**Kick-off: tracked bomb disposal robot with an arm**

Police bomb disposal teams want a small robot that goes to a suspect object in their place, looks at it, and picks it up or moves it. Two people take it out of an estate car. The teams have a bench and hand tools, and they replace worn tracks themselves between call-outs.

We plan 60 a year, at a price in the middle of this market. A unit may pay for reliability, but not for tooling that only large series would carry.

What it must do:
- Mass 23 kg, ready to drive.
- Packed for transport, no more than 800 mm long and 560 mm wide.
- Climb and descend stairs with 170 mm risers and 290 mm treads, and survive driving off a single 170 mm step.
- At least 1.5 m/s on level ground, and turn on the spot on rough concrete.
- Lift 2.5 kg at the arm's full reach. That reach is at least 1 m from the arm's root to the object.
- Take hold of objects up to 120 mm across, and turn them any number of times.
- Show the operator, who is out of sight, both the way ahead and the object in the grip.
- Run for 2 hours of mixed work on its own 24 V supply.
- IP65: it works in rain and is hosed down afterwards.
- If power or the radio link fails, or someone presses a stop on the robot, it stops moving. The arm stays where it is and keeps its load.

We are a machine builder with milling, turning, sheet metal, welding and assembly. Within easy reach are suppliers for castings, forgings, plastic and rubber moulding, 3D printing, gear cutting, extrusions, heat treatment, grinding, coating, circuit boards and catalogue drive parts.

**Design reasoning**

**What stairs and the stretched arm ask**

Stairs of 170 by 290 mm rise at 30.4 degrees, with 336 mm from nose to nose. I reckon with 26 kg, since the first sum of the pieces comes out above the target. The slope then pulls with 26 × 9.81 × 0.506 = 129 N, or 5.3 Nm a side at the belt's 82.5 mm pitch radius. Turning on the spot, at a friction of 0.6, needs 0.6 × 255 N × 0.53 m / 4 = 20 Nm. Over a 312 mm track gauge that is again about 5.4 Nm a side.

The other hard case is 2.5 kg at full reach. It sizes shoulder, elbow and wrist, and tries to tip the robot over its nose.

**Short tracks with flippers**

To bridge at least two stair noses at all times, the robot needs more than 672 mm on the ground. The tracks have 530 mm between axles and are 174 mm high over the cleats, so they alone are 704 mm long. Two flippers on the front axle, 258 mm between centres, add 253 mm of support when lowered by 11 degrees: 783 mm in all. A rigid track with that support would be 957 mm long, against a limit of 800. The flippers fold back beside the tracks.

One shaft could turn both flippers and save a motor. I give each its own drive, so that they can stand at different angles on rubble.

**Three shafts on one axle**

The flipper's belt is driven too, otherwise it would drag over the stair nose. So three members share the front axle: a main hub for the track wheel, a 20 mm tube inside it for the flipper, and a 12 mm shaft inside that for the flipper's belt wheel. All are 42CrMo4. At the flipper's 48 Nm peak, the ring of about 18/14 mm inside the tube's hexagon sees 67 MPa in shear.

Each track has a 180 W gearmotor, 18:1, and two 36-tooth pinions that drive 50-tooth gears, 25:1 in all. It gives 7 Nm rated and 15 peak, and runs at 210 rpm. That is 22 rad/s × 0.0825 m = 1.8 m/s.

The flipper motor gives 33 Nm rated at the flipper. If the robot and its load rested wholly on the flipper tips, each would need 28.5 × 9.81 / 2 × 0.253 = 35 Nm. That is within the peak, and the brake then holds it.

The motors lie end to end across a 224 mm hull. Each is 110 mm long behind the side plate, which leaves 4 mm between them. Motors of 140 mm, with the same gap, would widen the robot from 502 to 562 mm, over the limit. This asks for short gear stages and flat or outer-rotor motors.

**An arm that holds without power**

The upper arm is 498 mm and the forearm 389 mm. From the shoulder axis to the middle of the grip the arm reaches 1,153 mm.

- Shoulder: the payload takes 2.5 × 9.81 × 1.153 = 28 Nm. With the arm's own weight I estimate 63.8 Nm.
- Elbow: 16 Nm from the payload, an estimated 29 in all.
- Wrist: an estimated 7.7 Nm.

A worm gear in all three joints would be simplest. With the 33 mm wheel radius that suits the elbow, the shoulder's 63.8 Nm would put 1.9 kN on the teeth, against 0.9 kN at the elbow's 29 Nm. So the shoulder gets a bought strain wave set, size 20, for 64 Nm mean and 107 peak. Eight M5 screws hold its cup by friction: 8 × 9.5 kN × 0.15 × 12 mm = 137 Nm.

Elbow and wrist each have a worm gearbox of the same design, with a 44-tooth bronze wheel. They are rated 35 and 10 Nm, and their motors lie in the arm tubes. Spring brakes hold shoulder, elbow, wrist and gripper roll when power goes.

The motor bridges of shoulder and elbow would overheat if held at their current limits. So each has a thermistor beside it on its board: at 90 °C the controller there sets the brake, then switches the bridge off.

The tubes are 42 by 1.5 mm in 6061. At 107 Nm the plain section sees 107,000 / 1,866 = 57 MPa.

**Head and grip**

The gripper rolls without end in the head's nose on two 6806 bearings, and a slip ring feeds the grip motor. A load centred 100 mm off the roll axis asks 2.5 Nm of the 5 available.

Two bowed fingers pivot 54 mm apart. One worm between two bronze sectors moves both, and keeps the grip with the motor off. Open by 18 degrees, they leave 139 mm at the narrowest point of the way in. The drive's 24 Nm, shared by two fingers 146 mm long to the bow, gives 82 N each. At a friction of 0.3 that holds 49 N, twice the payload's weight.

One camera looks ahead from the shoulder. Two on the head see the grip from above and below.

**Making sixty a year**

Dies would not pay at this volume, so hull, side plates, gear cases and joint housings are milled from solid 6061. The belly cover and the hatches are laser-cut. The spoked, grooved wheels and the flipper frames are sintered nylon, which needs no tool.

The belts are the exception: rubber over aramid cords needs a mould. The main belt's guide lugs are staggered between its two edges, so that the mould can open.

Ten axles a side carry acetal rollers at 34 mm pitch. They back the lower run from 143 to 449 mm behind the front axle, so that a stair nose there can't fold it inward.

**Power, stop and cables**

Two bought packs of 25.2 V and 7 Ah lie under the deck. Four servo drives sit in pods on the side plates, which cool them. The radio has its own box inside the near track loop.

The stop button stands on a riser, with its top 1.5 mm above the cleats. The button cuts the drives through relays and the brake coils by wire, without firmware. On a lost link the computer's beat ends, and a watchdog does the same. Cameras and radio stay on.

A 4 mm cable, in plugged lengths, carries power, data and video up the arm, inside the tubes and through 13 mm bores in the elbow and wrist shafts. Its first length, from the hull to the shoulder camera's box, is 4.5 mm thick, because it also holds that camera's own video pair. Two more cores of 0.7 mm take 0.8 mm² of section, and the thicker cable adds 3.3.

**Built in units, repaired with hand tools**

Each side plate is finished on the bench with motors, gears and drives, then dowelled and screwed to the hull. Rails, radio, wheels and belts follow, then flippers, arm stand, shoulder, elbow and wrist. The belly cover closes last.

A jack screw moves the rear axle 4 mm each way to tension the main belt. An eccentric gives the flipper belt 4.7 mm.

**Check against the brief**

- Mass 23 kg: missed. The pieces add up to an estimated 26 kg. Most pockets in the side plates already leave only 2.5 mm, so hull, side plates and joint housings need more of them, with their strength worked out anew; would the buyer take what is left over 23 kg?
- Size: met. It is 502 mm wide. With flippers back and the arm folded as drawn, it is about 725 mm long.
- Stairs: the torque suffices, at 5.3 of 7 Nm. Climbing and descending are to be tested.
- 170 mm step: to be tested. Driving off backward may leave about 0.5 mm of set in the front wheels' spokes. These are 3.5 mm thick and must first be made thicker, with the drop worked out anew.
- Speed: met, 1.8 m/s. Turning on the spot: 5.4 of 7 Nm, to be tested.
- Reach: met, 1,153 mm. Payload there: missed for now. The shoulder has no margin at its rating, with 63.8 of 64 Nm, and forward the flippers must be down or the rear would lift. Forearm and head must shed weight to give the shoulder a margin, or it needs a larger strain wave set and motor. The computer must let the arm reach forward only while both flippers are down, sensed beyond their slip clutches, and keep them down until the arm is back. The flipper motors' encoders sit before the clutches, so a sensor that follows each flipper itself has still to be worked out, with its place and cable.
- Grip: met, 139 mm and endless roll.
- Views: to be tested. Three cameras cover the way ahead and the grip. On one shared video pair the operator would see one view at a time, so the shoulder camera has its own pair and video input, and the two head cameras share the other. Two pairs on two inputs give two pictures at once, the way ahead and the grip. The radio must be tested with both.
- Two hours: 353 Wh allows 176 W on average; to be tested.
- IP65 and stopping: to be tested.
- Belt changes: met with hand tools, circlip pliers and a pin wrench, but the main belt needs the flipper taken off, and on the near side the whip antenna too.
- Price: not costed.

Whether the thermistors of shoulder and elbow switch their bridges off in time is to be tested, with both motors held at their current limits.

Weak spots still open: the wrist has no hard stop and needs one. The wheel bolts bear straight on nylon, which creeps, so they need metal sleeves. Some short screws rely on threadlocker alone, and their preload and hold under vibration have to be worked out. The supplier must still confirm the motors' lengths and the gearheads' radial loads.

The model that follows doesn't have the further pockets, the shoulder margin, the thicker spokes, the wrist stop, the bolt sleeves or the flipper interlock yet. Interlock, margin, spokes and the weak spots above hold up its release, as do the tests of bridge cut-off and second picture and the buyer's answer on mass.

design.py (build123d, millimetres) builds the pieces and their assembly, and ends with product, the parts list, where each made piece names the folder of its shop programs. Its other words: bodies: what moves as one, the first standing still; joins: how the copies of a body hold; joints: a tree, each at 0 in the pose drawn; couples: gears, screws, belts and cables; rolls: how it runs on the floor; cables: drawn only; order: each copy with the way it comes from, and how far; show: about six seconds of the product at work; along: threaded on before the wire is fixed; yearly: how many are made in a year; spec: the ratings, loads, sizes and flows of such a product; drives: what moves each axis; tools: tool points with their payload; tolerances: datums, sizes and fits that matter, by piece. Part 1 of 5:

FILE: design.py
"""Tracked bomb disposal robot with two flippers and a folding arm."""

import functools
from math import acos, asin, atan2, cos, degrees, dist, hypot, pi, radians, sin, sqrt, tan

from build123d import *


CUT, ADD, KEEP = Mode.SUBTRACT, Mode.ADD, Mode.INTERSECT
LEAD = -0.5  # third value of a corner: a radius, or if negative a chamfer; this one is the usual lead-in
SNUG, TIGHT = 0.008, 0.01  # interference of a bearing: on its shaft (k5), in its housing (M7)
DOWEL_TIGHT, CUP_TIGHT, BUSH_TIGHT, BOND = 0.02, 0.03, 0.04, 0.3  # interference of dowels, drawn cups (R6) and plain bushes; play of a seat in sintered nylon
RUN = 0.07  # play of a journal in its loose bush, of which pressing the bush in takes half
HEX_PLAY, HUB_PLAY, PINION_PLAY = 0.04, 0.08, 0.12  # across the flats of a hexagon: as a rule, on main hub and roll spindle, on the flipper motor's shaft
SEAL_LEAD = 2 * tan(radians(20))  # taper of an O-ring's lead-in, on the diameter (ISO 3601-2)
SLIDE = 0.02  # play of a dowel in the piece that slides over it, and of a seat that retaining compound fills
PITCH = {2: 0.4, 2.5: 0.45, 3: 0.5, 4: 0.7, 5: 0.8, 6: 1.0}  # ISO 261 coarse
CLEAR = {2: 2.4, 2.5: 2.9, 3: 3.4, 4: 4.5, 5: 5.5, 6: 6.6}  # ISO 273 medium


def polar(r, angle, x=0.0, y=0.0):
    return x + r * cos(radians(angle)), y + r * sin(radians(angle))


def circle_of(pcd, count, first=0.0, at=(0, 0)):
    return [polar(pcd / 2, first + 360 * k / count, *at) for k in range(count)]


def seal_ramp(d, z, length):
    return [(d, z), (d - length * SEAL_LEAD, z + length), (d, z + 2 * length)]


def corners_of(w, h, x=0.0, y=0.0):
    return [(x + i * w / 2, y + j * h / 2) for i, j in ((-1, -1), (1, -1), (1, 1), (-1, 1))]


# ---------------------------------------------------------------- pose
FLIPPER_UP, FLIPPER_DOWN = (15, 22.5), 11  # near, far; and on the floor
SHOULDER_UP, FOREARM_UP, HEAD_UP = 25.5, 143, 177  # from the rearward horizontal

# ---------------------------------------------------------------- running gear
# Pieces of a side have X rearward, Y up and Z outward from the side plate's inner face on the front axle.
WHEELBASE, AXLE_HEIGHT, HALF_HULL = 530, 87, 112
BELT_R, BELT_T, TOOTH_H, CLEAT_H = 84, 3, 3, 3
WHEEL_R, GROOVES, SPOKES = BELT_R - BELT_T, 44, 10
TRACK_MID, TRACK_W, TRACK_TEETH, TRACK_CLEATS = 44, 76, 134, 38
WHEEL_Z = (TRACK_MID - 20, TRACK_MID + 20)
IDLER_WINDOWS, SPOKE_SWELL, SWELL_DEPTH = (24, 75, 2.5), 1.5, 5.5  # hub, rim and spoke at the faces; behind these each flank swells
FLIPPER_L, TIP_R, FLIPPER_MID, FLIPPER_W, FLIPPER_GROOVES, FLIPPER_TEETH, FLIPPER_CLEATS = 258, 28, 121, 36, 45, 77, 21
GRAIN_H, GRAIN_PITCHES = 0.6, 8  # fine ribs of the tread; pitches from cleat to cleat
THROW, SLEEVE_D, SLEEVE_FLANGE, LOCK_PCD, LOCK_SWING = 2.5, 27, (43, 2, 4), 35, 70  # eccentric at the flipper's tip, drawn at half of its 4.7 take-up
LOCK_SCREWS = circle_of(LOCK_PCD, 2, 90)
ROLLER_D, ROLLER_W, KEEL_W, ROLLER_Y = 28, 12, 14, -64
ROLLER_X = [143 + 34 * k for k in range(10)]
RAIL_TOP, SHELF_T, SHELF_RECESS_X = -41, 6, 194
RAIL_SCREWS = [(140 + 32.5 * k, 5) for k in range(7)]  # x, z
HORN_L, HORN_TIP = 23, 1.5  # the keel runs out in a scraper before the idler

PLATE_T, PLATE_R, BEAM_H = 10, 70, 60
STUB_SCREWS = corners_of(21, 21, WHEELBASE)
PIPS, PIP_D, PIP_DEPTH = [(WHEELBASE + i * 18, 0) for i in (-1, 1)], 3.2, 1  # beside the stub axle's screws
TENSION = 4  # travel of the rear axle each way
CORD_T = 0.6  # layer of tension cords on the pitch line of the belts
FLANGE_SCREWS = [(-63, -17)] + [(-33 + 65 * k, 26) for k in range(5)]
HULL_SCREWS, HULL_DOWELS = [(80, -28), (252, -28)], [(80, 0), (252, 0)]
DOWEL_SLOT = (4.02, 0.5, 6)  # the hull takes each rear dowel in a slot: width, room each way along the pair, depth
ANVIL_WAY = 20  # through the side plate, for the anvil that backs the 6000 bearing's inner ring
HATCH_AT, HATCH_SIZE = (82, 48), (88, 24)
HATCH_SCREWS = [(HATCH_AT[0] + i * 36, HATCH_AT[1]) for i in (-1, 1)]
POD_AT, POD_SIZE, POD_PORT_D = (157, -7), (130, 64, 18), 20
POD_SCREWS, SEAM_W, SEAM_DEPTH = corners_of(120, 54, *POD_AT), 1.5, 0.6
SERVO_AT = [(POD_AT[0] + i * 31, POD_AT[1]) for i in (-1, 1)]
SERVO_SCREWS = [(x + i * 15, y + i * 19) for x, y in SERVO_AT for i in (-1, 1)]
RADIO_AT, RADIO_SIZE, RADIO_LID_T = (354, RAIL_TOP + 0.5), (172, 64, 71), 9  # middle of its foot; long, deep, high
RADIO_SCREWS, RADIO_PORT, RADIO_PORT_D = [(320, -15), (410, -15)], (278, -10), 10
LID_SCREWS, MODEM_SCREWS = corners_of(156, 48), [(-45, -2), (25, -2)]
WHIP_AT, STUBBY_AT, SMA_D = (52, 38), (-4, 11), 6.35  # on the outer and on the front wall of the radio box
JACK_WALL, JACK_HOLE, JACK_FLAT, JACK_NUT_T, JACK_END = 4, 6.5, 2.85, 2.3, 7.4  # SMA bulkhead jack in its D-hole
PANEL_DEPTH, PORT_SCREW_AT, LID_NOTCH_X = 1.2, (-60, 32), 34  # on the radio box's outer wall and lid
WALL_SEAMS, FOOT_NOTCH_X = (-66, 24), 21  # upright seams of that wall, and the notch at its foot
GUARD_X, GUARD_W, GUARD_T, GUARD_SCREW = -15, 74, 2, (-4, -18)
GUARD_DROP, GUARD_REACH, GUARD_CORNER = 88, 24, (16, 18)

# Spur gears, module 1 for the tracks
DRIVE_TEETH, DRIVE_PINION, MOTOR_DROP = 50, 36, 17
FLIP_MODULE, FLIP_TEETH, FLIP_PINION, FLIP_SHIFT, PINION_HEX = 1.5, 31, 13, 0.3, 10
FLIP_GEAR_D, FLIP_PINION_D = FLIP_MODULE * (FLIP_TEETH + 2 - 2 * FLIP_SHIFT), FLIP_MODULE * (FLIP_PINION + 2 + 2 * FLIP_SHIFT)
DRIVE_AT = (sqrt(((DRIVE_TEETH + DRIVE_PINION) / 2) ** 2 - MOTOR_DROP**2), -MOTOR_DROP)
FLIP_AT = (-sqrt((FLIP_MODULE * (FLIP_TEETH + FLIP_PINION) / 2) ** 2 - MOTOR_DROP**2), -MOTOR_DROP)
MOTOR_PCD = 35
MOTOR_TURN = {at: degrees(atan2(at[1], at[0])) + 45 for at in (DRIVE_AT, FLIP_AT)}
MOTOR_SCREWS = [p for at, turn in MOTOR_TURN.items() for p in circle_of(MOTOR_PCD, 4, turn, at)]
INNER_GEAR_Z, FLIP_GEAR_Z, HUB_GEAR_Z = (11, 18), (19, 33), (34, 41)
CASE_SCREWS = [(0, 38), (-42, 14), (-44, -38), (4, -44), (62, -40), (52, 14)]
CASE_DOWELS = [(18, 34), (-22, -42)]
CASE_LOBE = (*min(MOTOR_SCREWS), 7.5)  # the flange seals round the foremost motor screw's countersink
CASE_FLOOR, CASE_END, HUB_SEAL, NEEDLE = 42, 61, (30, 40, 4), (10, 14, 10)
HUB_HEX_Z, HUB_END, HUB_FLANGE, TUBE_HEX_Z, SET_SCREW_Z = (62, 78), 81, (64, 68), 82.5, (89, 73)
SHAFT_HEX_Z, TUBE_RAMP, SHAFT_RAMP = 104.5, 3, 1.5  # the hexagons run out in a V, up which the O-rings ride and on which the hubs seat
WHEEL_BOLTS = circle_of(54, 6)
FRAME_Z = FLIPPER_MID - FLIPPER_W / 2
FRAME_SCREWS, WHEEL_HOLES = circle_of(50, 6, 30), circle_of(48, 8, 22.5)
FLIPPER_WHEEL_Z = (114, FLIPPER_MID + FLIPPER_W / 2)

# ---------------------------------------------------------------- hull: origin on the front axle, Z up
NOSE_X, TAIL_X, DECK_Z, BELLY_Z, DECK_T, END_WALL, FLANGE_T, FLANGE_TOP = -55, 295, 15, -48, 4, 8, 5, 33
BAY_X = (-12, 285)
DECK_RINGS = [(310 - 20 * k, 190 - 20 * k) for k in range(9)]
DECK_MID, RING_W, RING_DEPTH = 122, 3, 0.3
BELLY_SCREWS = [(-17 + 51 * k, j * 107.5) for k in range(7) for j in (-1, 1)] + [(x, j * 54) for x in (-17, 289) for j in (-1, 0, 1)]
BELLY_LAND = 1.5  # metal round the gasket's rebate, on which the cover stops
FLANGE = [(-69, BELLY_Z, 26), (TAIL_X, BELLY_Z), (TAIL_X, FLANGE_TOP, 10), (-69, FLANGE_TOP, 30)]
BELLY_T, GASKET_T, GASKET_GAP, FOAM_T, FOAM_GAP = 1.5, 1, 0.8, 1.5, 1  # gaskets as cut and as squeezed
END_SEAL = [(-56, -43, 25), (58, -43, 20), (72, -38, 20), (289, -38, 6), (289, 19.5, 6), (-56, 19.5, 18)]  # middle of the groove in each end
SEAL_CORD, SEAL_W, SEAL_DEPTH = 1.5, 2, 1.15
PACK_SIZE, PACK_AT = (131, 72, 42), [(218, -48), (218, 48)]
STRAP_SCREWS, STRAP_Z = [(218, y) for y in (-96, 0, 96)], -32
POWER_AT, POWER_SIZE, PAD_Z = (104, 40), (86, 124), 5
POWER_HOLES = corners_of(60, 94)
POWER_PLUGS = {"far pack": (38, -32), "charge": (36, -17), "switch": (36, 2), "stop": (36, 16), "near pack": (38, 32), "radio": (16, 57), "computer": (-8, 55.5),
               "near drives": (-37, 34), "near bus": (-37, 21), "arm": (-37, 3), "arm signals": (-37, -9.5), "far bus": (-37, -21), "far drives": (-37, -34)}  # fmt: skip
COMPUTER_AT, COMPUTER_HOLES = (94, -55), [(-24, -21), (24, 21)]
SWITCH_AT, JACK_AT = (0, -24), (0, 0)  # y, z in the rear wall
STOP_AT, RISER_H, RISER_PILOT = (143, 70), 48, 17  # on a riser beyond the shoulder drum, over the cleats and outside the arm's sweep
RISER_SEAT_D, RISER_SEAT_DEPTH = 30, 0.5  # spot face below the deck's rings, on which the riser seals
RISER_SCREWS = [polar(11.5, a) for a in (75, 180, 285)]  # their heads keep off the far pack

# ---------------------------------------------------------------- shoulder: X rearward, Y up, Z toward the near side
SHOULDER_AT = (77, -30, 208)
STAND_Z, FOOT_T, BOX_FLANGE_T = (74, 82), 8, 2.5
STAND_FOOT = AXLE_HEIGHT + DECK_Z - SHOULDER_AT[2]
FOOT_SCREWS, FOOT_DOWELS, FOOT_CABLE = corners_of(96, 30, 13, 52), [(-8, 37), (34, 37)], (38, 62)  # x, z
BOX_Y, BOX_SIZE, BOX_FLANGE, BOX_END, BOX_LENS_Z = 2, (104, 62), (116, 74), 140, 110
BOX_SCREWS = corners_of(108, 60, 0, BOX_Y)
BOX_BOARD = (31, BOX_Y)
HEAT_PAD_AT, HEAT_PAD_W, HEAT_PAD_T, HEAT_PAD_GAP = (5, 4), 20, 6.5, 5.5  # from under that board's motor bridge to the box's wall, as sold and as squeezed
NECK_SCREWS, FLEX_SCREWS, SPLINE_SCREWS = circle_of(54, 8, 22.5), circle_of(24, 8, 22.5), circle_of(62, 16)
FLEX_DOWELS = circle_of(27, 4, 45)
DRUM_SCREWS, DRUM_DOWELS, DISC_SCREWS = circle_of(77, 8), circle_of(77, 2, 100), circle_of(35, 3, 90)
RING_PILOT, RING_GAP = 0.5, 0.1  # a bearing's clamp ring enters the seat, and stands off the housing so that it bears on the bearing alone
SHOULDER_BEARING_Z, DRUM_RING_Z, DRUM_RING_SCREWS, DRIVER_WAY = 17, 14, circle_of(71, 8, 22.5), 6.8
NECK_NUT_Z, NUT_NOTCH_R, NECK_FLAT_Z = 11.5, 24, 13.5
MOTOR_WELL, SHOULDER_MOTOR_Z, DISC_Z, DISC_SLOT = (29.4, 19.8), 24, (36, 40), 6  # the dished motor disc reaches into the journal
NECK_CABLE, NECK_WAY, NECK_FLAT, INPUT_BEARING_Z = polar(15.2, 270), 5.5, 14.7, (8, 13)
DRUM_D, DRUM_Z, SOCKET_DROP, SOCKET_X, SOCKET_SCREW_X = 83, (-29, 33), 15, (38, 62), 51
BLEND = 4.2

# ---------------------------------------------------------------- elbow and wrist: Z along the axis toward the output, the worm at +Y
UPPER_ARM, FOREARM, TUBE_D, TUBE_WALL, FOREARM_Z, HEAD_Z = 498, 389, 42, 1.5, 54, 74
WORM_MODULE, WORM_D, WORM_TEETH, WORM_HALF, WHEEL_HALF = 1.5, 20, 44, 14, 5.5
WORM_Y = (WORM_D + WORM_MODULE * WORM_TEETH) / 2
WORM_DRUM_D, WORM_DRUM_Z, NOSE_END, TUBE_STOP, SPIGOT_END = 76, (-25, 26), 16, -45, -83
WHEEL_ROOM, MOTOR_ROOM, MOTOR_FACE, ROOM_FLOOR, ROOM_FLAT = 71, 35.4, -31, -28, 14  # the flat carries the index screw's thread
SMALL_PCD = 16  # face screws of the 26 mm gearmotors
CAP_ANGLES, CAP_SCREW_Z, CAP_FLOOR = (200, 270, 340), -21, -27
CAP_SEAT, CAP_END, CAP_RELIEF, CAP_LAND = 72, -13.5, (27.5, 9), 18
SHIELD_TOP, SHIELD_T, SHIELD_STEP = -6.3, 1.2, -6.2  # wall between the gears and the cable
OUTPUT_BEARING_Z, OUTPUT_RING_Z, OUTPUT_RING_SCREWS = 10.5, 7.7, circle_of(61, 8, 22.5)
OUTPUT_HEX_Z, NUT_THREAD, TAB_W, TAB_SLOT = (-3.5, 10.7), (-13.5, -5.3), 4, (8.3, -5.6)  # slot for the MB4 washer's tab: its floor and its end
PLUG_D, PLUG_SEAT, PLUG_THREAD, PLUG_GROOVE, SHIM_T = 28, 25.5, (27.5, 31.7), (23, 24.4), 0.2  # M28 x 1
*ROOM_SCREWS, ROOM_CABLE = circle_of(30.2, 4, 315)  # about the worm's axis
WORM_CABLE = (WORM_Y + ROOM_CABLE[0], ROOM_CABLE[1])
HUB_SCREWS, HUB_DOWELS, WRIST_SCREWS, WRIST_PILOT = circle_of(31, 4, 45), circle_of(31, 2, 90), circle_of(46, 4, 45), 34
MOUTH_D, MOUTH_L = 39.4, TUBE_STOP - SPIGOT_END + 1  # the tubes are bored for the spigot and its O-ring
SPIGOT_D, SPIGOT_GROOVE, GROOVE_D = MOUTH_D - 0.05, (-77.4, -76), 37.9
HUB_SOCKET = (27, 62)
COLLAR_W, COLLAR_SCREW_Y, SLIT = 21, -30, 2
BOARD_SIZE, BOARD_T, WASHER_T = (54, 32), 1.6, 0.5
BOARD_HOLES, CARRIER_AT = [(-23, 0), (23, 0)], (8.5, -86)  # a board's place in the tube: off the axis and behind the motor's end
TUBE_BOARD_SIZE = (84, 32)
JOINT_PLUGS = {"in": (-13, -12), "signals in": (-1.8, -12), "signals out": (9.1, -12), "out": (20.3, -12), "motor": (20.5, 10.3), "encoder": (-4.5, 12.7), "camera": (-12.5, 12.7)}
TUBE_PLUGS = JOINT_PLUGS | {"in": (-34.6, 0), "out": (40.1, -8), "motor": (35, 9)}
LYING_PLUGS = {"in": (-16, 4.7), "out": (19, 4.7), "motor": (16, 6)}  # where the leads leave the mated right-angle plugs: along the board and over its seat

# ---------------------------------------------------------------- head: X rearward along the roll axis, Z up
HEAD_W, HEAD_X, WRIST_X, WALL_X = 90, (-45, 47), -16, (6, 10)
NOSE_X0, NOSE_TIP, NOSE_TIP_W, COVER_END, COVER_H, COVER_FLOOR = -70, -110, 52, 105, 74, 99
NOSE_SCREWS, COVER_SCREWS = corners_of(77, 77), corners_of(70, 54)  # y, z
NOSE_DOWELS, ROLL_BEARINGS, BOSS_D, BOSS_X, SHELL = [(42, -24), (42, 24)], (-92, -73), 48, (-98, -62), 2
HOOD_SCREWS = corners_of(73, 77, 3.5)
CORNER_RELIEF = ((-28, WALL_X[0]), 41, 29)  # pockets under the hoods: along, half across, floor
HOOD_FRONT, HOOD_LENS, HOOD_R, HOOD_FLANGE = -39, 27, 20, 3.5
COVER_BOARDS = [(0, 16.5), (0, -16.5)]  # y, z; their 7.7 capacitors clear the roll motor by 1.2
COVER_POSTS = [(y, z) for _, z in COVER_BOARDS for y, _ in BOARD_HOLES]
ROLL_TEETH, ROLL_PINION, ROLL_GEAR_X, TINY_PCD = 42, 16, (-5, 3), 17  # module 1
ROLL_MOTOR_Y = -(ROLL_TEETH + ROLL_PINION) / 2
RING_SCREWS, WALL_CABLE = [(0, -15), (0, 15)], (29, 0)  # y, z
PALM_X, PALM_W, PALM_H, LID_END = (-150, -114), 80, 34, -160
LID_BOSS, GRIP_BEARING_X = -164, (-159, -148)
PALM_SCREWS, SPINDLE_DOWELS, LID_DOWELS = corners_of(15, 25), circle_of(29, 2), [(-36.5, -12), (36.5, 12)]  # y, z
GRIP_WORM_D, SECTOR_TEETH, SECTOR_HALF, SECTOR_HUB, SECTOR_ARC = 14, 40, 5, 6.9, (-31.5, 31.5)  # module 1
PALM_SLOT, PIVOT_BUSH_Z = 7, (8, 15)  # each way from the middle; an O-ring lies outside each bush
SECTOR_TURN = 90 / SECTOR_TEETH  # the teeth stand a quarter pitch off the hexagon, so that one sector serves both sides
PIVOT_X, PIVOT_Y = -133, (GRIP_WORM_D + SECTOR_TEETH) / 2
CHEEK, FINGER_H, FINGER_ROOT, FINGER_TIP, FINGER_SCREW_X = (17.5, 24), 18, -52, -219, -65
FINGER_POCKETS, POCKET_R, POCKET_W = [(-207, -182), (-167, -147), (-131, -115), (-99, -96)], 7, 11  # from and to of their arcs' centres

# ---------------------------------------------------------------- gearmotors: lengths of gearhead, motor, brake and encoder
DRIVE_MOTOR_L = (43, 44, 14, 9)  # two short stages of 42 mm; outer-rotor motor; flat spring brake; magnetic encoder on the axis
FLIP_MOTOR_L, CLUTCH_L = (68, 17, 14, 11), 9.5  # four such stages; flat motor; the slip clutch lies in the gearhead's nose, within the side plate
SHOULDER_MOTOR_L = (30, 57, 14, 12)  # two stages of 26 mm; brushed motor
WORM_MOTOR_L = [(40, 57, 14, 12), SHOULDER_MOTOR_L]  # elbow, with three stages, and wrist
TINY_MOTOR_L = (35, 43)  # gearhead, and all behind it

# ---------------------------------------------------------------- turned profiles: (diameter, z, edge)
MAIN_HUB = [(22, 34, LEAD), (52, 34, LEAD), (52, 41, LEAD), (33, 41), (33, CASE_FLOOR), (30 + 2 * SNUG, CASE_FLOOR), (30 + 2 * SNUG, 78, LEAD), (24.9, 78), (24.9, 79.3), (26, 79.3), (26, HUB_END), (22 + SEAL_LEAD, HUB_END), (22, HUB_END - 1), (22, 64.3), (21, 64.3), (21, 62), (22, 62)]
DRIVE_HUB = [(26.5, HUB_HEX_Z[0], -1), (HUB_FLANGE[0], HUB_HEX_Z[0], LEAD), (*HUB_FLANGE, LEAD), (42, HUB_FLANGE[1]), (42, HUB_HEX_Z[1], -1), (26.5, HUB_HEX_Z[1])]
FLIPPER_TUBE = [(14, 19, LEAD), (FLIP_GEAR_D, 19, LEAD), (FLIP_GEAR_D, 33, LEAD), (20 - RUN, 33, 0.5), *seal_ramp(20 - RUN, TUBE_HEX_Z, TUBE_RAMP), (20 - RUN, FRAME_Z - 3), (20 - RUN - 3 * SEAL_LEAD, FRAME_Z), (14 + SEAL_LEAD, FRAME_Z), (14, FRAME_Z - 1), (14, 86.3), (13, 86.3), (13, 34.5), (14, 34.5)]
DRIVE_SHAFT = [(0, 2), (10 + SNUG, 2, LEAD), (10 + SNUG, 9.9), (9.4, 9.9), (9.4, 11), (12 - RUN, 11), *seal_ramp(12 - RUN, SHAFT_HEX_Z, SHAFT_RAMP), (12 - RUN, 120), (12 - RUN - 2 * SEAL_LEAD, 122), (0, 122)]
INNER_GEAR = [(10.5, 11), (52, 11, LEAD), (52, 18, LEAD), (10.5, 18)]
DRIVE_PINION_BLANK = [(10, 0, LEAD), (38, 0, LEAD), (38, 7, LEAD), (18, 7, 1), (18, 15, LEAD), (10, 15, LEAD)]
FLIP_PINION_BLANK = [(9.5, 0, -1.2), (FLIP_PINION_D, 0, LEAD), (FLIP_PINION_D, 14, LEAD), (9.5, 14)]
FLIPPER_HUB = [(17.5, TUBE_HEX_Z + (2.5 - RUN) / SEAL_LEAD), (20 - RUN, TUBE_HEX_Z), (32, TUBE_HEX_Z, LEAD), (32, 96), (62, 96, LEAD), (62, FRAME_Z, LEAD), (17.5, FRAME_Z)]
WHEEL_HUB = [(10.5, SHAFT_HEX_Z + (1.5 - RUN) / SEAL_LEAD), (12 - RUN, SHAFT_HEX_Z), (20, SHAFT_HEX_Z, LEAD), (20, 112), (56, 112), (56, 114), (31, 114), (31, 139, 1.5), (19, 139, 1.5), (19, 122), (10.5, 122)]
STUB_AXLE = [(12.1, 10, LEAD), (42, 10, LEAD), (42, 18, LEAD), (23, 18), (23, 24), (19.99, 24), (19.99, 64), (19, 64), (19, 65.3), (19.99, 65.3), (19.99, 68, LEAD), (14, 68, LEAD), (14, 28), (6.6, 28), (6.6, 22), (12.1, 22)]
ROD_HALF = HALF_HULL + 22
CROSS_ROD = [(0, -ROD_HALF), (12, -ROD_HALF, LEAD), (12, ROD_HALF, LEAD), (0, ROD_HALF)]
ROLLER = [(8, 0, -0.3), (ROLLER_D, 0, 1), (ROLLER_D, ROLLER_W, 1), (9, ROLLER_W), (4.5, ROLLER_W - 2.25), (4.5, 4), (8, 4)]
ROLLER_AXLE = [(0, -11.5), (7.9, -11.5, LEAD), (7.9, 11.5, LEAD), (0, 11.5)]
TIP_DISC = [(10.1, 0, -0.3), (12.8, 0), (12.8, 1), (2 * TIP_R, 1, 1), (2 * TIP_R, 11, 1), (13.5, 11), (6.6, 7.55), (6.6, 4), (10.1, 4)]
TIP_AXLE = [(0, -10), (10 + SNUG, -10, LEAD), (10 + SNUG, 10, LEAD), (0, 10)]
TIP_SLEEVE = [(0, -6), (SLEEVE_D, -6, LEAD), (SLEEVE_D, SLEEVE_FLANGE[1]), SLEEVE_FLANGE[:2], (*SLEEVE_FLANGE[::2], -0.3), (SLEEVE_D, SLEEVE_FLANGE[2]), (SLEEVE_D, 6, -0.3), (0, 6)]
IDLER_SLEEVE = [(32 - TIGHT, 24, LEAD), (39, 24), (39, 26), (35, 26), (35, 64, LEAD), (32 - TIGHT, 64, LEAD), (32 - TIGHT, 57), (30, 57), (30, 31), (32 - TIGHT, 31)]
NECK = [(16 - TIGHT, 4, LEAD), (33, 4), (33, NECK_NUT_Z), (40, NECK_NUT_Z, -0.7), (40, 16.7), (38.5, 16.7), (38.5, 18.5), (40 + SNUG, 18.5), (40 + SNUG, 27), (48, 27, -1), (48, 68), (62, 68, LEAD), (62, 74, LEAD), (45.95, 74), (45.95, 77, LEAD), (41, 77, LEAD), (41, DISC_Z[0]), (13, DISC_Z[0]), (13, INPUT_BEARING_Z[1]), (16 - TIGHT, INPUT_BEARING_Z[1])]
NECK_NUT = [(40, NECK_NUT_Z), (48, NECK_NUT_Z, LEAD), (48, SHOULDER_BEARING_Z, -0.8), (40, SHOULDER_BEARING_Z)]  # M40 x 1
DRUM_RING = [(58, DRUM_RING_Z, -0.3), (77.6, DRUM_RING_Z), (77.6, SHOULDER_BEARING_Z - RING_PILOT), (64.8, SHOULDER_BEARING_Z - RING_PILOT), (64.8, SHOULDER_BEARING_Z), (58, SHOULDER_BEARING_Z, -0.3)]
OUTPUT_RING = [(48, OUTPUT_RING_Z, -0.3), (67, OUTPUT_RING_Z), (67, OUTPUT_BEARING_Z - RING_PILOT), (54.8, OUTPUT_BEARING_Z - RING_PILOT), (54.8, OUTPUT_BEARING_Z), (48, OUTPUT_BEARING_Z, -0.3)]
STOP_RISER = [(15, -3), (RISER_PILOT - 0.2, -3, -0.3), (RISER_PILOT - 0.2, 0), (29, 0), (29, 11, -1), (21, 11, 2), (21, RISER_H, LEAD), (16, RISER_H), (16, RISER_H - 10), (15, RISER_H - 10)]  # M16 x 1
CLAMP_RING = [(13, -3, -0.3), (33, -3, -0.3), (33, -1), (15.97, -1), (15.97, INPUT_BEARING_Z[0] - 0.1, LEAD), (13, INPUT_BEARING_Z[0] - 0.1)]
MOTOR_DISC = [(10, SHOULDER_MOTOR_Z - 4), (29, SHOULDER_MOTOR_Z - 4, LEAD), (29, DISC_Z[0]), (40.9, DISC_Z[0], -0.3), (40.9, DISC_Z[1], -0.3), (26.4, DISC_Z[1], LEAD), (26.4, SHOULDER_MOTOR_Z), (10, SHOULDER_MOTOR_Z, -0.3)]
INPUT_SHAFT = [(0, -23.7), (8 + SNUG, -23.7, LEAD), (8 + SNUG, INPUT_BEARING_Z[1]), (10.5, INPUT_BEARING_Z[1]), (10.5, 14), (12, 14), (12, 19.5, LEAD), (6, 19.5), (6, 14), (0, 14)]
DRUM_CAP = [(0, -34), (DRUM_D, -34, 1), (DRUM_D, -29), (70.95, -29), (70.95, -26, LEAD), (54, -26, -0.3), (54, -31), (0, -31)]
WORM_CAP = [(0, -29.5), (60, -29.5), (60, -29.8), (WORM_DRUM_D, -29.8, 4), (WORM_DRUM_D, -25), (CAP_SEAT - 0.05, -25), (CAP_SEAT - 0.05, -17), (CAP_SEAT - 2.4, -17), (CAP_SEAT - 2.4, -15), (CAP_SEAT - 0.05, -15), (CAP_SEAT - 0.05, CAP_END, LEAD), (66, CAP_END), (66, -18), (57.6, -18), (57.6, CAP_FLOOR), (0, CAP_FLOOR)]
WORM = [(6, -22), (12 + SNUG, -22, LEAD), (12 + SNUG, -16), (15, -16), (15, -WORM_HALF), (23, -WORM_HALF, -1), (23, WORM_HALF, -1), (15, WORM_HALF), (15, 16), (12 + SNUG, 16), (12 + SNUG, 22, LEAD), (7, 22), (7, -10), (0, -10), (0, -12), (6, -12)]
WORM_WHEEL = [(23.5, -WHEEL_HALF), (70.4, -WHEEL_HALF, LEAD), (70.4, -3.4), (67.9, 0, 8.5), (70.4, 3.4), (70.4, WHEEL_HALF, LEAD), (33, WHEEL_HALF), (33, 10.5, LEAD), (23.5, 10.5)]
WHEEL_RECESS, ROOT_GAP = 57, 1.1  # no tooth gap is narrower at its root
WORM_PLUG = [(19, 22), (23.95, 22, -0.3), (23.95, PLUG_GROOVE[0]), (22.4, PLUG_GROOVE[0]), (22.4, PLUG_GROOVE[1]), (23.95, PLUG_GROOVE[1]), (23.95, PLUG_SEAT + SHIM_T), (26.6, PLUG_SEAT + SHIM_T), (26.6, PLUG_THREAD[0]), (PLUG_D, PLUG_THREAD[0], -0.7), (PLUG_D, PLUG_THREAD[1]), (14, 36, 18), (0, 36), (0, 29), (19, 29)]
OUTPUT_END = [(13, NUT_THREAD[0], LEAD), (20, NUT_THREAD[0], -0.7), (20, NUT_THREAD[1]), (18.5, NUT_THREAD[1]), (18.5, OUTPUT_HEX_Z[0]), (27.5, OUTPUT_HEX_Z[0], LEAD), (27.5, OUTPUT_HEX_Z[1]), (30 + SNUG, OUTPUT_HEX_Z[1], LEAD), (30 + SNUG, 20.5), (35, 20.5, LEAD)]
ELBOW_SHAFT = OUTPUT_END + [(35, 27), (41.95, 27), (41.95, 39, LEAD), (13, 39, -1)]
WRIST_SHAFT = OUTPUT_END + [(35, 68), (56, 68, LEAD), (56, HEAD_Z, LEAD), (WRIST_PILOT - 0.05, HEAD_Z), (WRIST_PILOT - 0.05, 77, LEAD), (31, 77, -0.3), (31, 28), (13, 28)]
SPINDLE = [(23, -114, LEAD), (35, -114, LEAD), (35, -92), (29.99, -92), (29.99, -66), (29, -66), (29, -64.4), (29.99, -64.4), (29.99, -62, LEAD), (26, -62), (26, -5), (22.5, -5), (22.5, 3), (19, 3), (19, 4.3), (19.9, 4.3), (19.9, 5.5, -0.3), (10, 5.5), (10, -10), (23, -10)]
BEARING_SPACER = [(38.5, 0), (41.9, 0, -0.3), (41.9, 12, -0.3), (38.5, 12)]
ROLL_GEAR = [(19.5, 0), (44, 0, LEAD), (44, 8, LEAD), (19.5, 8)]
ROLL_PINION_BLANK = [(6, 0, -0.3), (18, 0, LEAD), (18, 8, LEAD), (6, 8, -0.3)]
GRIP_JOURNAL = (GRIP_BEARING_X[0] - PIVOT_X + 0.2, GRIP_BEARING_X[1] - PIVOT_X)  # shorter than its bearing, which the end screw clamps
GRIP_WORM = [(0, GRIP_JOURNAL[0]), (8 + SNUG, GRIP_JOURNAL[0], LEAD), (8 + SNUG, GRIP_JOURNAL[1]), (11, GRIP_JOURNAL[1]), (11, -11), (16, -11, LEAD), (16, 9, LEAD), (11, 9), (11, 13, LEAD), (6, 13), (6, 4), (0, 4)]
SECTOR = [(7.5, -SECTOR_HUB, -1), (13.5, -SECTOR_HUB, -1), (13.5, -SECTOR_HALF), (42.6, -SECTOR_HALF, LEAD), (42.6, -1.9), (41.2, 0, 5), (42.6, 1.9), (42.6, SECTOR_HALF, LEAD), (13.5, SECTOR_HALF), (13.5, SECTOR_HUB, -1), (7.5, SECTOR_HUB)]
FINGER_SHAFT = [(0, -24), (12.5, -24, LEAD), (12.5, -17.6), (10 - RUN, -17.6), (10 - RUN, -PALM_SLOT - 1), (9.2, -PALM_SLOT), (9.2, SECTOR_HUB, -0.3), (8 - RUN, SECTOR_HUB), (8 - RUN, 23), (8 - RUN - SEAL_LEAD, 24), (0, 24)]
BEZEL = [(19.05, -9, LEAD), (24, -9, -0.7), (24, -2), (22.6, -2), (22.6, 0), (32, 0), (32, 3, 1.5), (22.1, 3, -0.3), (22.1, 0.5), (19.05, 0.5)]


# ================================================================ sketches and features
def segments(points):
    """The lines (a, b) and arcs (a, middle, b) of a closed outline whose corners carry a radius or a chamfer."""
    ends = []
    for k, (x, y, *edge) in enumerate(points):
        if not edge:
            ends.append([(x, y)])
            continue
        corner, size = Vector(x, y), edge[0]
        back, on = ((Vector(*q[:2]) - corner).normalized() for q in (points[k - 1], points[(k + 1) % len(points)]))
        half = acos(back.dot(on)) / 2
        reach = size / tan(half) if size > 0 else -size
        crown = [corner + (back + on).normalized() * (size / sin(half) - size)] if size > 0 else []
        ends.append([(p.X, p.Y) for p in (corner + back * reach, *crown, corner + on * reach)])
    out = []
    for here, following in zip(ends, ends[1:] + ends[:1]):
        out += [tuple(here)] * (len(here) > 1) + [(here[-1], following[0])] * (dist(here[-1], following[0]) > 1e-6)
    return out


def face_of(parts):
    face = Face(Wire([Edge.make_line(*s) if len(s) == 2 else Edge.make_three_point_arc(*s) for s in parts]))
    return face if face.normal_at().Z > 0 else -face


def outline(*points):
    return face_of(segments(points))


def disc(d, at=(0, 0)):
    return Pos(*at) * Face(Wire.make_circle(d / 2))


def oblong(w, h, r=0, at=(0, 0)):
    return outline(*[(*p, r) if r else p for p in corners_of(w, h, *at)])


def hexagon_points(across, turn=0):
    return circle_of(across / cos(pi / 6), 6, turn)


def hexagon(across, turn=0):
    return outline(*hexagon_points(across, turn))


def wrap(*circles):
    """A band drawn tight round circles (x, y, r), given anticlockwise."""
    ways = [degrees(atan2(b[1] - a[1], b[0] - a[0]) - acos((a[2] - b[2]) / dist(a[:2], b[:2]))) for a, b in zip(circles, circles[1:] + circles[:1])]
    parts = []
    for k, (x, y, r) in enumerate(circles):
        u, v, s = circles[(k + 1) % len(circles)]
        start, sweep = ways[k - 1], (ways[k] - ways[k - 1]) % 360
        parts += [tuple(polar(r, start + sweep * t, x, y) for t in (0, 0.5, 1)), (polar(r, ways[k], x, y), polar(s, ways[k], u, v))]
    return face_of(parts)


def arc_slot(r, width, first, last):
    """A round-ended slot along an arc about the origin, between two angles."""
    return Face(Wire([Edge.make_three_point_arc(*[polar(r, a) for a in (first, (first + last) / 2, last)])]).offset_2d(width / 2))


def band(face, width):
    """A strip along the edge of a face."""
    outer, inner = (Face(face.outer_wire().offset_2d(j * width / 2)) for j in (1, -1))
    return outer - inner


def gear(module, teeth, shift=0.0, backlash=0.08):
    """Involute teeth of 20 degrees, the first on +X; the profile shift is in modules."""
    r, base = module * teeth / 2, module * teeth / 2 * cos(radians(20))
    root, tip, thick = r + (shift - 1.25) * module, r + (shift + 1) * module, module * (pi / 2 + 2 * shift * tan(radians(20))) - backlash
    involute = lambda radius: tan(acos(base / radius)) - acos(base / radius)
    half = lambda radius: degrees(thick / (2 * r) + involute(r) - involute(max(radius, base)))
    foot, parts = max(root, base), []
    for k in range(teeth):
        turn, step = 360 * k / teeth, 360 / teeth
        flank = lambda side, radii: tuple(polar(q, turn + side * half(q)) for q in radii)
        rise = (foot, (foot + tip) / 2, tip)
        parts += [flank(-1, (root, foot))] * (foot > root + 0.01) + [flank(-1, rise), (polar(tip, turn - half(tip)), polar(tip, turn), polar(tip, turn + half(tip))), flank(1, rise[::-1])]
        parts += [flank(1, (foot, root))] * (foot > root + 0.01) + [(polar(root, turn + half(root)), polar(root, turn + step - half(root)))]
    return face_of(parts)


ALONG_X = Plane.YZ  # sketch in y, z; heights are x
ALONG_Y = Plane.XZ  # sketch in x, z; heights are -y


def pad(sketch, z0, z1, plane=Plane.XY, mode=ADD):
    """Extrudes one or several sketches between two heights over a plane."""
    sketches = sketch if isinstance(sketch, list) else [sketch]
    extrude([plane.offset(z0).location * f for s in sketches for f in s.faces()], z1 - z0, dir=plane.z_dir, mode=mode)


def pocket(sketch, z0, z1, plane=Plane.XY):
    pad(sketch, z0, z1, plane, CUT)


def turned(profile, at=((0, 0),), plane=Plane.XY, mode=ADD):
    """Revolves a profile of (diameter, z, edge) about the plane's normal at each point."""
    body = Solid.revolve(Plane.XZ.location * outline(*[(d / 2, *rest) for d, *rest in profile]), 360, Axis.Z)
    add([plane.location * Pos(*p) * body for p in at], mode=mode)


def boss(d, z0, z1, at=((0, 0),), plane=Plane.XY):
    pad([disc(d, p) for p in at], z0, z1, plane)


def hole(d, z0, z1, at=((0, 0),), plane=Plane.XY):
    pocket([disc(d, p) for p in at], z0, z1, plane)


def bore(steps, at=((0, 0),), plane=Plane.XY):
    """A stepped bore of (diameter, z, edge)."""
    turned([(0, steps[0][1]), *steps, (0, steps[-1][1])], at, plane, CUT)


def tapped(m, mouth, end, at=((0, 0),), plane=Plane.XY, spare=2):
    """A blind thread, with its tap drill some spare pitches deeper."""
    floor = end + spare * PITCH[m] * (1 if end > mouth else -1)
    bore([(m, mouth), (m, end), (m - PITCH[m], end), (m - PITCH[m], floor)], at, plane)


def dowel_hole(d, mouth, end, at, plane=Plane.XY):
    """A blind reamed hole, with its drill a little deeper."""
    bore([(d, mouth), (d, end), (d - 0.2, end), (d - 0.2, end + (1 if end > mouth else -1))], at, plane)


def sunk(m, face, far, at=((0, 0),), plane=Plane.XY):
    """A clearance hole, countersunk for ISO 10642."""
    depth = (2.24 * m - CLEAR[m]) / 2 * (1 if far > face else -1)
    bore([(2.24 * m, face), (CLEAR[m], face + depth), (CLEAR[m], far)], at, plane)


def flats(across, z0, z1, play=HEX_PLAY):
    pocket(disc(2 * across) - hexagon(across - play), z0, z1)


def teeth(module, count, z0, z1, shift=0.0):
    """Cuts the gaps of a spur gear into its blank."""
    pocket(disc(module * (count + 6)) - gear(module, count, shift), z0, z1)


def throat_rise(module, worm_d, z):
    """How much shallower the worm dips into the wheel at z than in its middle."""
    reach = worm_d / 2 + 1.25 * module
    return reach - sqrt(reach**2 - z**2)


def throated_teeth(module, count, worm_d, half, gaps):
    """Cuts gaps that wrap round the worm at its lead angle, so that the flanks bear across their width; the first follows the tooth on +X."""
    r, base = module * count / 2, module * count / 2 * cos(radians(20))
    involute = lambda radius: tan(acos(base / radius)) - acos(base / radius)
    sections = []
    for z in [(half + 0.3) * k / 3 for k in range(-3, 4)]:
        rise = throat_rise(module, worm_d, z)
        root, top, width = r - 1.25 * module + rise, r + 1.7 * module, pi * module / 2 + 0.08 - 2 * rise * tan(radians(20))
        middle = 180 / count + degrees(z * module / worm_d / r)
        left, right = ([polar(q, middle + side * degrees(max(width / (2 * r) + involute(max(q, base)) - involute(r), ROOT_GAP / 2 / q))) for q in (root, (root + top) / 2, top)] for side in (-1, 1))
        sections.append((Pos(0, 0, z) * face_of([tuple(left), (left[2], right[2]), tuple(right[::-1]), (right[0], left[0])])).outer_wire())
    gap = Solid.make_loft(sections)
    add([Rot(0, 0, 360 * k / count) * gap for k in gaps], mode=CUT)


def worm_thread(module, d, half):
    """Cuts one right-handed start; a gap lies on +X at z = 0."""
    lead, root, top = pi * module, d / 2 - 1.25 * module, d / 2 + module + 0.3
    width = lambda r: lead / 4 + 0.06 + (r - d / 2) * tan(radians(20))
    groove = Plane.XZ.location * outline((root, -width(root)), (top, -width(top)), (top, width(top)), (root, width(root)))
    turn = Solid.sweep(groove, Wire([Edge.make_helix(lead, lead, d / 2)]), is_frenet=True)
    for k in range(-int(half / lead) - 2, int(half / lead) + 2):
        add(Pos(0, 0, k * lead) * turn, mode=CUT, clean=False)


def radial(angle, z=0.0):
    """A plane whose normal points outward from the Z axis."""
    return Plane((0, 0, z), x_dir=(0, 0, 1), z_dir=(*polar(1, angle), 0))


def edges_at(part, axis, value):
    return [e for e in part.edges() if all(abs(tuple(e @ t)[axis] - value) < 1e-4 for t in (0, 0.3, 0.7))]


def crease(part, d):
    """The edges where a socket meets a drum of diameter d on the Z axis."""
    on_drum = [e for e in part.edges() if all(abs(hypot((e @ t).X, (e @ t).Y) - d / 2) < 1e-3 for t in (0, 0.3, 0.7))]
    return [e for e in on_drum if e.geom_type not in (GeomType.CIRCLE, GeomType.LINE)]


def mirrored(piece):
    with BuildPart() as far:
        add(piece.mirror(Plane.XZ))
    return far.part


def plain(profile):
    with BuildPart() as p:
        turned(profile)
    return p.part

# ================================================================ hull
def make_hull():
    side = HALF_HULL - FLANGE_T
    with BuildPart() as p:
        pad(outline((NOSE_X, BELLY_Z, 30), (TAIL_X, BELLY_Z), (TAIL_X, DECK_Z, 6), (NOSE_X, DECK_Z, 12)), -HALF_HULL, HALF_HULL, ALONG_Y)
        for j in (-1, 1):
            pad(oblong(420, 140, 0, (120, -10)), j * side, j * HALF_HULL, ALONG_Y)
        inner = [e for j in (-1, 1) for e in edges_at(p.part, 1, j * side) if NOSE_X - 1 < (e @ 0.5).X < TAIL_X + 1 and BELLY_Z + 0.1 < (e @ 0.5).Z < DECK_Z + 1 or abs((e @ 0.5).Z - BELLY_Z) < 0.1]
        fillet([e for e in inner if (e @ 0.5).X < TAIL_X + 1], BLEND)
        pad(outline(*FLANGE), -HALF_HULL, HALF_HULL, ALONG_Y, KEEP)
        pocket([oblong(w + RING_W, h + RING_W, RING_W / 2, (DECK_MID, 0)) - oblong(w - RING_W, h - RING_W, 0, (DECK_MID, 0)) for w, h in DECK_RINGS], DECK_Z - RING_DEPTH, DECK_Z + 1)
        # bay, open to the belly, with pads and posts under the deck
        roof, wall = DECK_Z - DECK_T, HALF_HULL - END_WALL
        x0, x1 = BAY_X
        post, (sx, sy) = 6, STRAP_SCREWS[-1]
        lug = [(sx - post, wall, 7), (sx - post, sy - post, 5.9), (sx + post, sy - post, 5.9), (sx + post, wall, 7)]
        pocket(oblong(x1 - x0, 2 * wall, 7, ((x0 + x1) / 2, 0)), BELLY_Z, STRAP_Z)
        room = outline((x0, -wall, 7), *[(x, -y, r) for x, y, r in lug], (x1, -wall, 7), (x1, wall, 7), *lug[::-1], (x0, wall, 7)) - disc(2 * post, STRAP_SCREWS[1])
        pocket(room, STRAP_Z, PAD_Z)
        posts = [(POWER_AT[0] + x, POWER_AT[1] + y) for x, y in POWER_HOLES]
        arm_pad = outline((28, -wall - 5), (28, -wall), (35, -wall, 6.9), (35, -26, 6), (145, -26, 6), (145, -wall, 6.9), (152, -wall), (152, -wall - 5))
        pocket(room - arm_pad - [disc(7, q) for q in posts], PAD_Z, roof)
        pocket([oblong(PACK_SIZE[0] + 0.6, PACK_SIZE[1] + 0.6, 7, q) for q in PACK_AT] + [oblong(64, 118, 7, (30, 40))], roof, roof + 1)
        pocket(belly_outline(BELLY_LAND), BELLY_Z, BELLY_Z + FOAM_GAP)
        tapped(3, BELLY_Z + FOAM_GAP, BELLY_Z + 7.5, BELLY_SCREWS)
        tapped(4, STRAP_Z, STRAP_Z + 9, STRAP_SCREWS)
        tapped(3, PAD_Z, PAD_Z + 6, posts + [(COMPUTER_AT[0] + x, COMPUTER_AT[1] + y) for x, y in COMPUTER_HOLES])
        # seat of the arm's foot
        under_foot = lambda points: [(SHOULDER_AT[0] + x, SHOULDER_AT[1] - z) for x, z in points]
        hole(6, PAD_Z, DECK_Z, under_foot(FOOT_SCREWS))
        dowel_hole(5 - DOWEL_TIGHT, DECK_Z, DECK_Z - 7, under_foot(FOOT_DOWELS))
        hole(12, PAD_Z, DECK_Z, under_foot([FOOT_CABLE]))
        # ends: motor bores, cable ways and fastenings
        pocket(outline((NOSE_X + 3.5, -38.5, 21), (-6, -38.5, 10.5), (-6, roof, 10.5), (NOSE_X + 3.5, roof, 10.5)), -HALF_HULL, HALF_HULL, ALONG_Y)
        (front_dowel, (slot_x, slot_z)), (slot_w, slack, slot_depth) = HULL_DOWELS, DOWEL_SLOT
        for j in (-1, 1):
            pocket(oblong(152, 44, 10.5, (166, -13)), j * (wall + 2.5), j * HALF_HULL, ALONG_Y)
            pocket(band(outline(*END_SEAL), SEAL_W), j * (HALF_HULL - SEAL_DEPTH), j * HALF_HULL, ALONG_Y)
            hole(43, j * wall, j * HALF_HULL, [DRIVE_AT], ALONG_Y)
            hole(POD_PORT_D, j * wall, j * HALF_HULL, [POD_AT], ALONG_Y)
            hole(CLEAR[4], j * (side - BLEND), j * HALF_HULL, FLANGE_SCREWS, ALONG_Y)
            hole(5, j * wall, j * HALF_HULL, HULL_SCREWS, ALONG_Y)
            hole(4, j * wall, j * HALF_HULL, [front_dowel], ALONG_Y)
            pocket(wrap(*[(slot_x + i * slack, slot_z, slot_w / 2) for i in (-1, 1)]), j * (HALF_HULL - slot_depth), j * HALF_HULL, ALONG_Y)
        hole(RADIO_PORT_D, wall - 7, HALF_HULL, [RADIO_PORT], ALONG_Y)
        hole(RISER_SEAT_D, DECK_Z - RISER_SEAT_DEPTH, DECK_Z, [STOP_AT])
        hole(RISER_PILOT, roof, DECK_Z, [STOP_AT])
        hole(CLEAR[3], roof, DECK_Z, [(STOP_AT[0] + x, STOP_AT[1] + y) for x, y in RISER_SCREWS])
        hole(16, x1, TAIL_X, [SWITCH_AT], ALONG_X)  # M16 x 1
        hole(8, x1, TAIL_X, [JACK_AT], ALONG_X)  # M8 x 1
    return p.part


def belly_outline(inset=0.0):
    return oblong(320 - 2 * inset, 2 * (HALF_HULL - inset), 5.6 - inset, (135, 0))


def make_belly_cover():
    with BuildPart() as p:
        pad(belly_outline(), 0, BELLY_T)
        hole(CLEAR[3], 0, BELLY_T, BELLY_SCREWS)
    return p.part


def make_belly_gasket():
    opening = oblong(BAY_X[1] - BAY_X[0] - 1, 2 * (HALF_HULL - END_WALL - 2), 7, (sum(BAY_X) / 2 - 0.5, 0))
    notches = [wrap((x, y, CLEAR[3] / 2), (x, 1.1 * y, CLEAR[3] / 2)) for x, y in BELLY_SCREWS if abs(y) > 100]
    return gasket(belly_outline(BELLY_LAND + 0.2) - opening - notches, BELLY_SCREWS, CLEAR[3], FOAM_T)


def make_socket_plug():
    return plain([(0, -4), (5.8, -4, LEAD), (5.8, 2), (10, 2), (10, 3.5, 1), (0, 3.5)])


def make_stop_riser():
    with BuildPart() as p:
        turned(STOP_RISER)
        tapped(3, 0, 7.5, RISER_SCREWS)
    return p.part


def gasket(face, holes, d, thick=GASKET_T):
    with BuildPart() as p:
        pad(face, 0, thick)
        hole(d, 0, thick, holes)
    return p.part


def make_pod_gasket():
    w, h, _ = POD_SIZE
    return gasket(oblong(w, h, 6) - oblong(w - 18, h - 6, 5.5), [(x - POD_AT[0], y - POD_AT[1]) for x, y in POD_SCREWS], CLEAR[3])


def make_lid_gasket():
    long, deep, _ = RADIO_SIZE
    return gasket(oblong(long, deep, 10) - oblong(long - 30, deep - 8, 12), LID_SCREWS, 6.3, FOAM_T)


def make_box_gasket():
    w, h = BOX_SIZE
    return gasket(oblong(*BOX_FLANGE, 8, (0, BOX_Y)) - oblong(w - 7, h, 7, (0.5, BOX_Y)), BOX_SCREWS, CLEAR[3])


def make_hood_gasket():
    return gasket(hood_flange() - oblong(68, 58, 5, (-1, 0)), HOOD_SCREWS, 6.3, FOAM_T)


def make_cover_gasket():
    return gasket(oblong(HEAD_W, COVER_H, 16) - cover_room(), COVER_SCREWS, 6.3, FOAM_T)


def make_battery_strap():
    with BuildPart() as p:
        pad(oblong(30, 204, 12), 0, 2)
        hole(CLEAR[4], 0, 2, [(0, y) for _, y in STRAP_SCREWS])
    return p.part


def make_battery_pad():
    with BuildPart() as p:
        pad(oblong(28, 66, 4), 0, 3)
    return p.part


def make_power_board():
    with BuildPart() as p:
        pad(oblong(*POWER_SIZE, 3), 0, BOARD_T)
        hole(3.2, 0, BOARD_T, POWER_HOLES)
    return p.part


def make_joint_board():
    with BuildPart() as p:
        pad(oblong(*BOARD_SIZE, 3), 0, BOARD_T)
        hole(3.2, 0, BOARD_T, BOARD_HOLES)
    return p.part


def make_tube_board():
    with BuildPart() as p:
        pad(oblong(*TUBE_BOARD_SIZE, 3), 0, BOARD_T)
        hole(3, 0, BOARD_T, [(TUBE_PLUGS["motor"][0] + 1.7, TUBE_PLUGS["motor"][1])])  # peg of the Micro-Fit 43045-0400
        hole(3.2, 0, BOARD_T, BOARD_HOLES)
    return p.part


# ================================================================ side frames
def side_plate(radio):
    r, beam, tail = PLATE_R, BEAM_H / 2, WHEELBASE + 32
    with BuildPart() as p:
        pad(outline((-r, -r, r), (-r, r, r), (160, r, 200), (340, beam, 100), (tail, beam, 20), (tail, -beam, 20), (352, -beam, 7), (346, RAIL_TOP, 3), (85, RAIL_TOP, 40), (30, -r, 60)), 0, PLATE_T)
        pocket(oblong(48, 30, 4.5, (476, 0)), 0, PLATE_T)
        hole(PIP_D, 0, PIP_DEPTH, PIPS)
        # lightening pockets behind wheel, belt, radio box and hull
        pocket(outline((125, 32, 5.5), (270, 32, 5.5), (270, 43, 4.5), (165, 65, 20), (125, 66, 5.5)), 2.5, PLATE_T)
        pocket(outline((287, -7, 5.5), (328, -7, 3), (328, -26, 5.5), (402, -26, 5.5), (402, -7, 3), (447, -7, 5.5), (447, 26, 5.5), (301, 26, 5.5), (295, 19, 5.5), (287, 19, 5.5)), 2.5, PLATE_T)
        pocket(outline((-48, 21, 5.5), (-2, 47, 8), (38, 44, 5.5), (38, 66, 5.5), (-37, 66, 66), (-60, 26, 5.5)), 2.5, PLATE_T)
        pocket(oblong(66, 12, 5.5, (6, -59)), 2.5, PLATE_T)
        pocket(oblong(152, 44, 5.5, (166, -6.5)), 0, 5.5)
        pocket(oblong(60, 16, 7, HATCH_AT), 0, 7)
        pocket(wrap((WHEELBASE - TENSION, 0, 6.2), (WHEELBASE + TENSION, 0, 6.2)), 0, PLATE_T)
        pocket([wrap((x - TENSION, y, 2.75), (x + TENSION, y, 2.75)) for x, y in STUB_SCREWS], 0, PLATE_T)
        # seats and fastenings
        bore([(27, PLATE_T), (26 - TIGHT, PLATE_T - 0.5), (26 - TIGHT, 2), (ANVIL_WAY, 2), (ANVIL_WAY, 0)])
        hole(28, 0, PLATE_T, [DRIVE_AT, FLIP_AT])
        sunk(4, PLATE_T, 0, MOTOR_SCREWS)
        hole(4, 0, PLATE_T, FLANGE_SCREWS)
        tapped(4, PLATE_T, 2.9, CASE_SCREWS, spare=1.5)
        hole(4 - DOWEL_TIGHT, 0, PLATE_T, HULL_DOWELS)
        dowel_hole(4 - DOWEL_TIGHT, PLATE_T, 3, CASE_DOWELS)
        hole(CLEAR[5], 0, PLATE_T, HULL_SCREWS)
        hole(3, 0, PLATE_T, SERVO_SCREWS + HATCH_SCREWS)
        tapped(3, PLATE_T, 3.5, POD_SCREWS)
        hole(POD_PORT_D, 0, PLATE_T, [POD_AT])
        tapped(4, -RAIL_TOP, -RAIL_TOP - 9, RAIL_SCREWS, ALONG_Y)
        bore([(5.5, tail), (5.5, WHEELBASE), (5, WHEELBASE), (5, 498)], [(0, PLATE_T / 2)], ALONG_X)
        if radio:
            hole(CLEAR[4], 0, PLATE_T, RADIO_SCREWS)
            hole(RADIO_PORT_D, 0, PLATE_T, [RADIO_PORT])
    return p.part


def make_near_side_plate():
    return side_plate(radio=True)


def make_far_side_plate():
    return mirrored(side_plate(radio=False))


@functools.cache
def make_near_gear_case():
    seal_d, seal_z, needle_d, needle_end = HUB_SEAL[1], CASE_END - HUB_SEAL[2], NEEDLE[1], CASE_FLOOR + NEEDLE[2]
    around = lambda gap: wrap((0, 0, DRIVE_TEETH / 2 + 1 + gap), (*FLIP_AT, FLIP_PINION_D / 2 + gap), (*DRIVE_AT, DRIVE_PINION / 2 + 1 + gap))
    ears = [(*q, 6) for q in (*CASE_SCREWS, CASE_DOWELS[0])]
    with BuildPart() as p:
        pad(wrap(*ears[:2], CASE_LOBE, *ears[2:]), PLATE_T, PLATE_T + 4)
        pad(around(5), PLATE_T, CASE_FLOOR + 7)
        pad(wrap((0, 0, 25), (*FLIP_AT, 10)), CASE_FLOOR, needle_end + 2)
        boss(50, CASE_FLOOR, CASE_END)
        pocket(around(1.5), PLATE_T, CASE_FLOOR)
        bore([(43, CASE_FLOOR), (42 - TIGHT, CASE_FLOOR + 0.5), (42 - TIGHT, CASE_FLOOR + 14), (38, CASE_FLOOR + 14), (38, seal_z), (seal_d, seal_z), (seal_d, CASE_END - 0.5), (seal_d + 1, CASE_END)])
        bore([(needle_d + 1, CASE_FLOOR), (needle_d - CUP_TIGHT, CASE_FLOOR + 0.5), (needle_d - CUP_TIGHT, needle_end)], [FLIP_AT])
        bore([(20, CASE_FLOOR), (19 - TIGHT, CASE_FLOOR + 0.5), (19 - TIGHT, CASE_FLOOR + 5), (14, CASE_FLOOR + 5), (14, CASE_FLOOR + 5.5)], [DRIVE_AT])
        hole(CLEAR[4], PLATE_T, PLATE_T + 4, CASE_SCREWS)
        hole(4 + SLIDE, PLATE_T, PLATE_T + 4, CASE_DOWELS)
    return p.part


def make_far_gear_case():
    return mirrored(make_near_gear_case())


def make_side_pod():
    w, h, deep = POD_SIZE
    with BuildPart() as p:
        pad(oblong(w, h, 6), 0, deep)
        chamfer(edges_at(p.part, 2, deep), 1)
        pocket(oblong(w, SEAM_W) + oblong(SEAM_W, h), deep - SEAM_DEPTH, deep)
        pocket(oblong(w - 18, h - 6, 5.5), 0, deep - 2)
        bore([(6, deep), (6, deep - 4), (CLEAR[3], deep - 4), (CLEAR[3], 0)], [(x - POD_AT[0], y - POD_AT[1]) for x, y in POD_SCREWS])
    return p.part


def make_hatch():
    with BuildPart() as p:
        pad(oblong(*HATCH_SIZE, 9), 0, 3)
        sunk(3, 3, 0, [(x - HATCH_AT[0], 0) for x, _ in HATCH_SCREWS])
    return p.part


@functools.cache
def make_near_roller_rail():
    under, (front, back), outer = RAIL_TOP - SHELF_T, (ROLLER_X[0] - 22, ROLLER_X[-1] + 7), TRACK_MID + 18
    with BuildPart() as p:
        pad(outline((front, 0, 4), (350, 0, 3), (358, 16, 6), (back, 16, 4), (back, outer, 4), (front, outer, 4)), -RAIL_TOP, -under, ALONG_Y)
        sole, tip = ROLLER_Y - 9, back + HORN_L
        pad(oblong(tip - front, KEEL_W, 3, ((front + tip) / 2, TRACK_MID)), -under, -sole, ALONG_Y)
        pocket(outline((back, under), (back, under - 2, 5.5), (back + 10, under - 15, 60), (tip, sole + HORN_TIP), (tip, under)), 0, outer)
        hole(8.1, TRACK_MID - KEEL_W / 2, TRACK_MID + KEEL_W / 2, [(x, ROLLER_Y) for x in ROLLER_X])
        hole(16, TRACK_MID - KEEL_W / 2, TRACK_MID + KEEL_W / 2, [((a + b) / 2, ROLLER_Y + 4) for a, b in zip(ROLLER_X, ROLLER_X[1:])])
        hole(CLEAR[4], -RAIL_TOP, -under, RAIL_SCREWS, ALONG_Y)
        pocket(oblong(60, 30, 5.5, (SHELF_RECESS_X, outer)), -RAIL_TOP, 1.5 - RAIL_TOP, ALONG_Y)
        hole(7, -RAIL_TOP, -under, [(SHELF_RECESS_X, outer - 6.5)], ALONG_Y)
    return p.part


def make_far_roller_rail():
    return mirrored(make_near_roller_rail())


def make_roller():
    return plain(ROLLER)


def make_roller_axle():
    with BuildPart() as p:
        turned(ROLLER_AXLE)
        hole(4, -11.5, 11.5)
    return p.part


def make_stub_axle():
    with BuildPart() as p:
        turned(STUB_AXLE)
        hole(5, PLATE_T, PLATE_T + 8, [(x - WHEELBASE, y) for x, y in STUB_SCREWS])
    return p.part
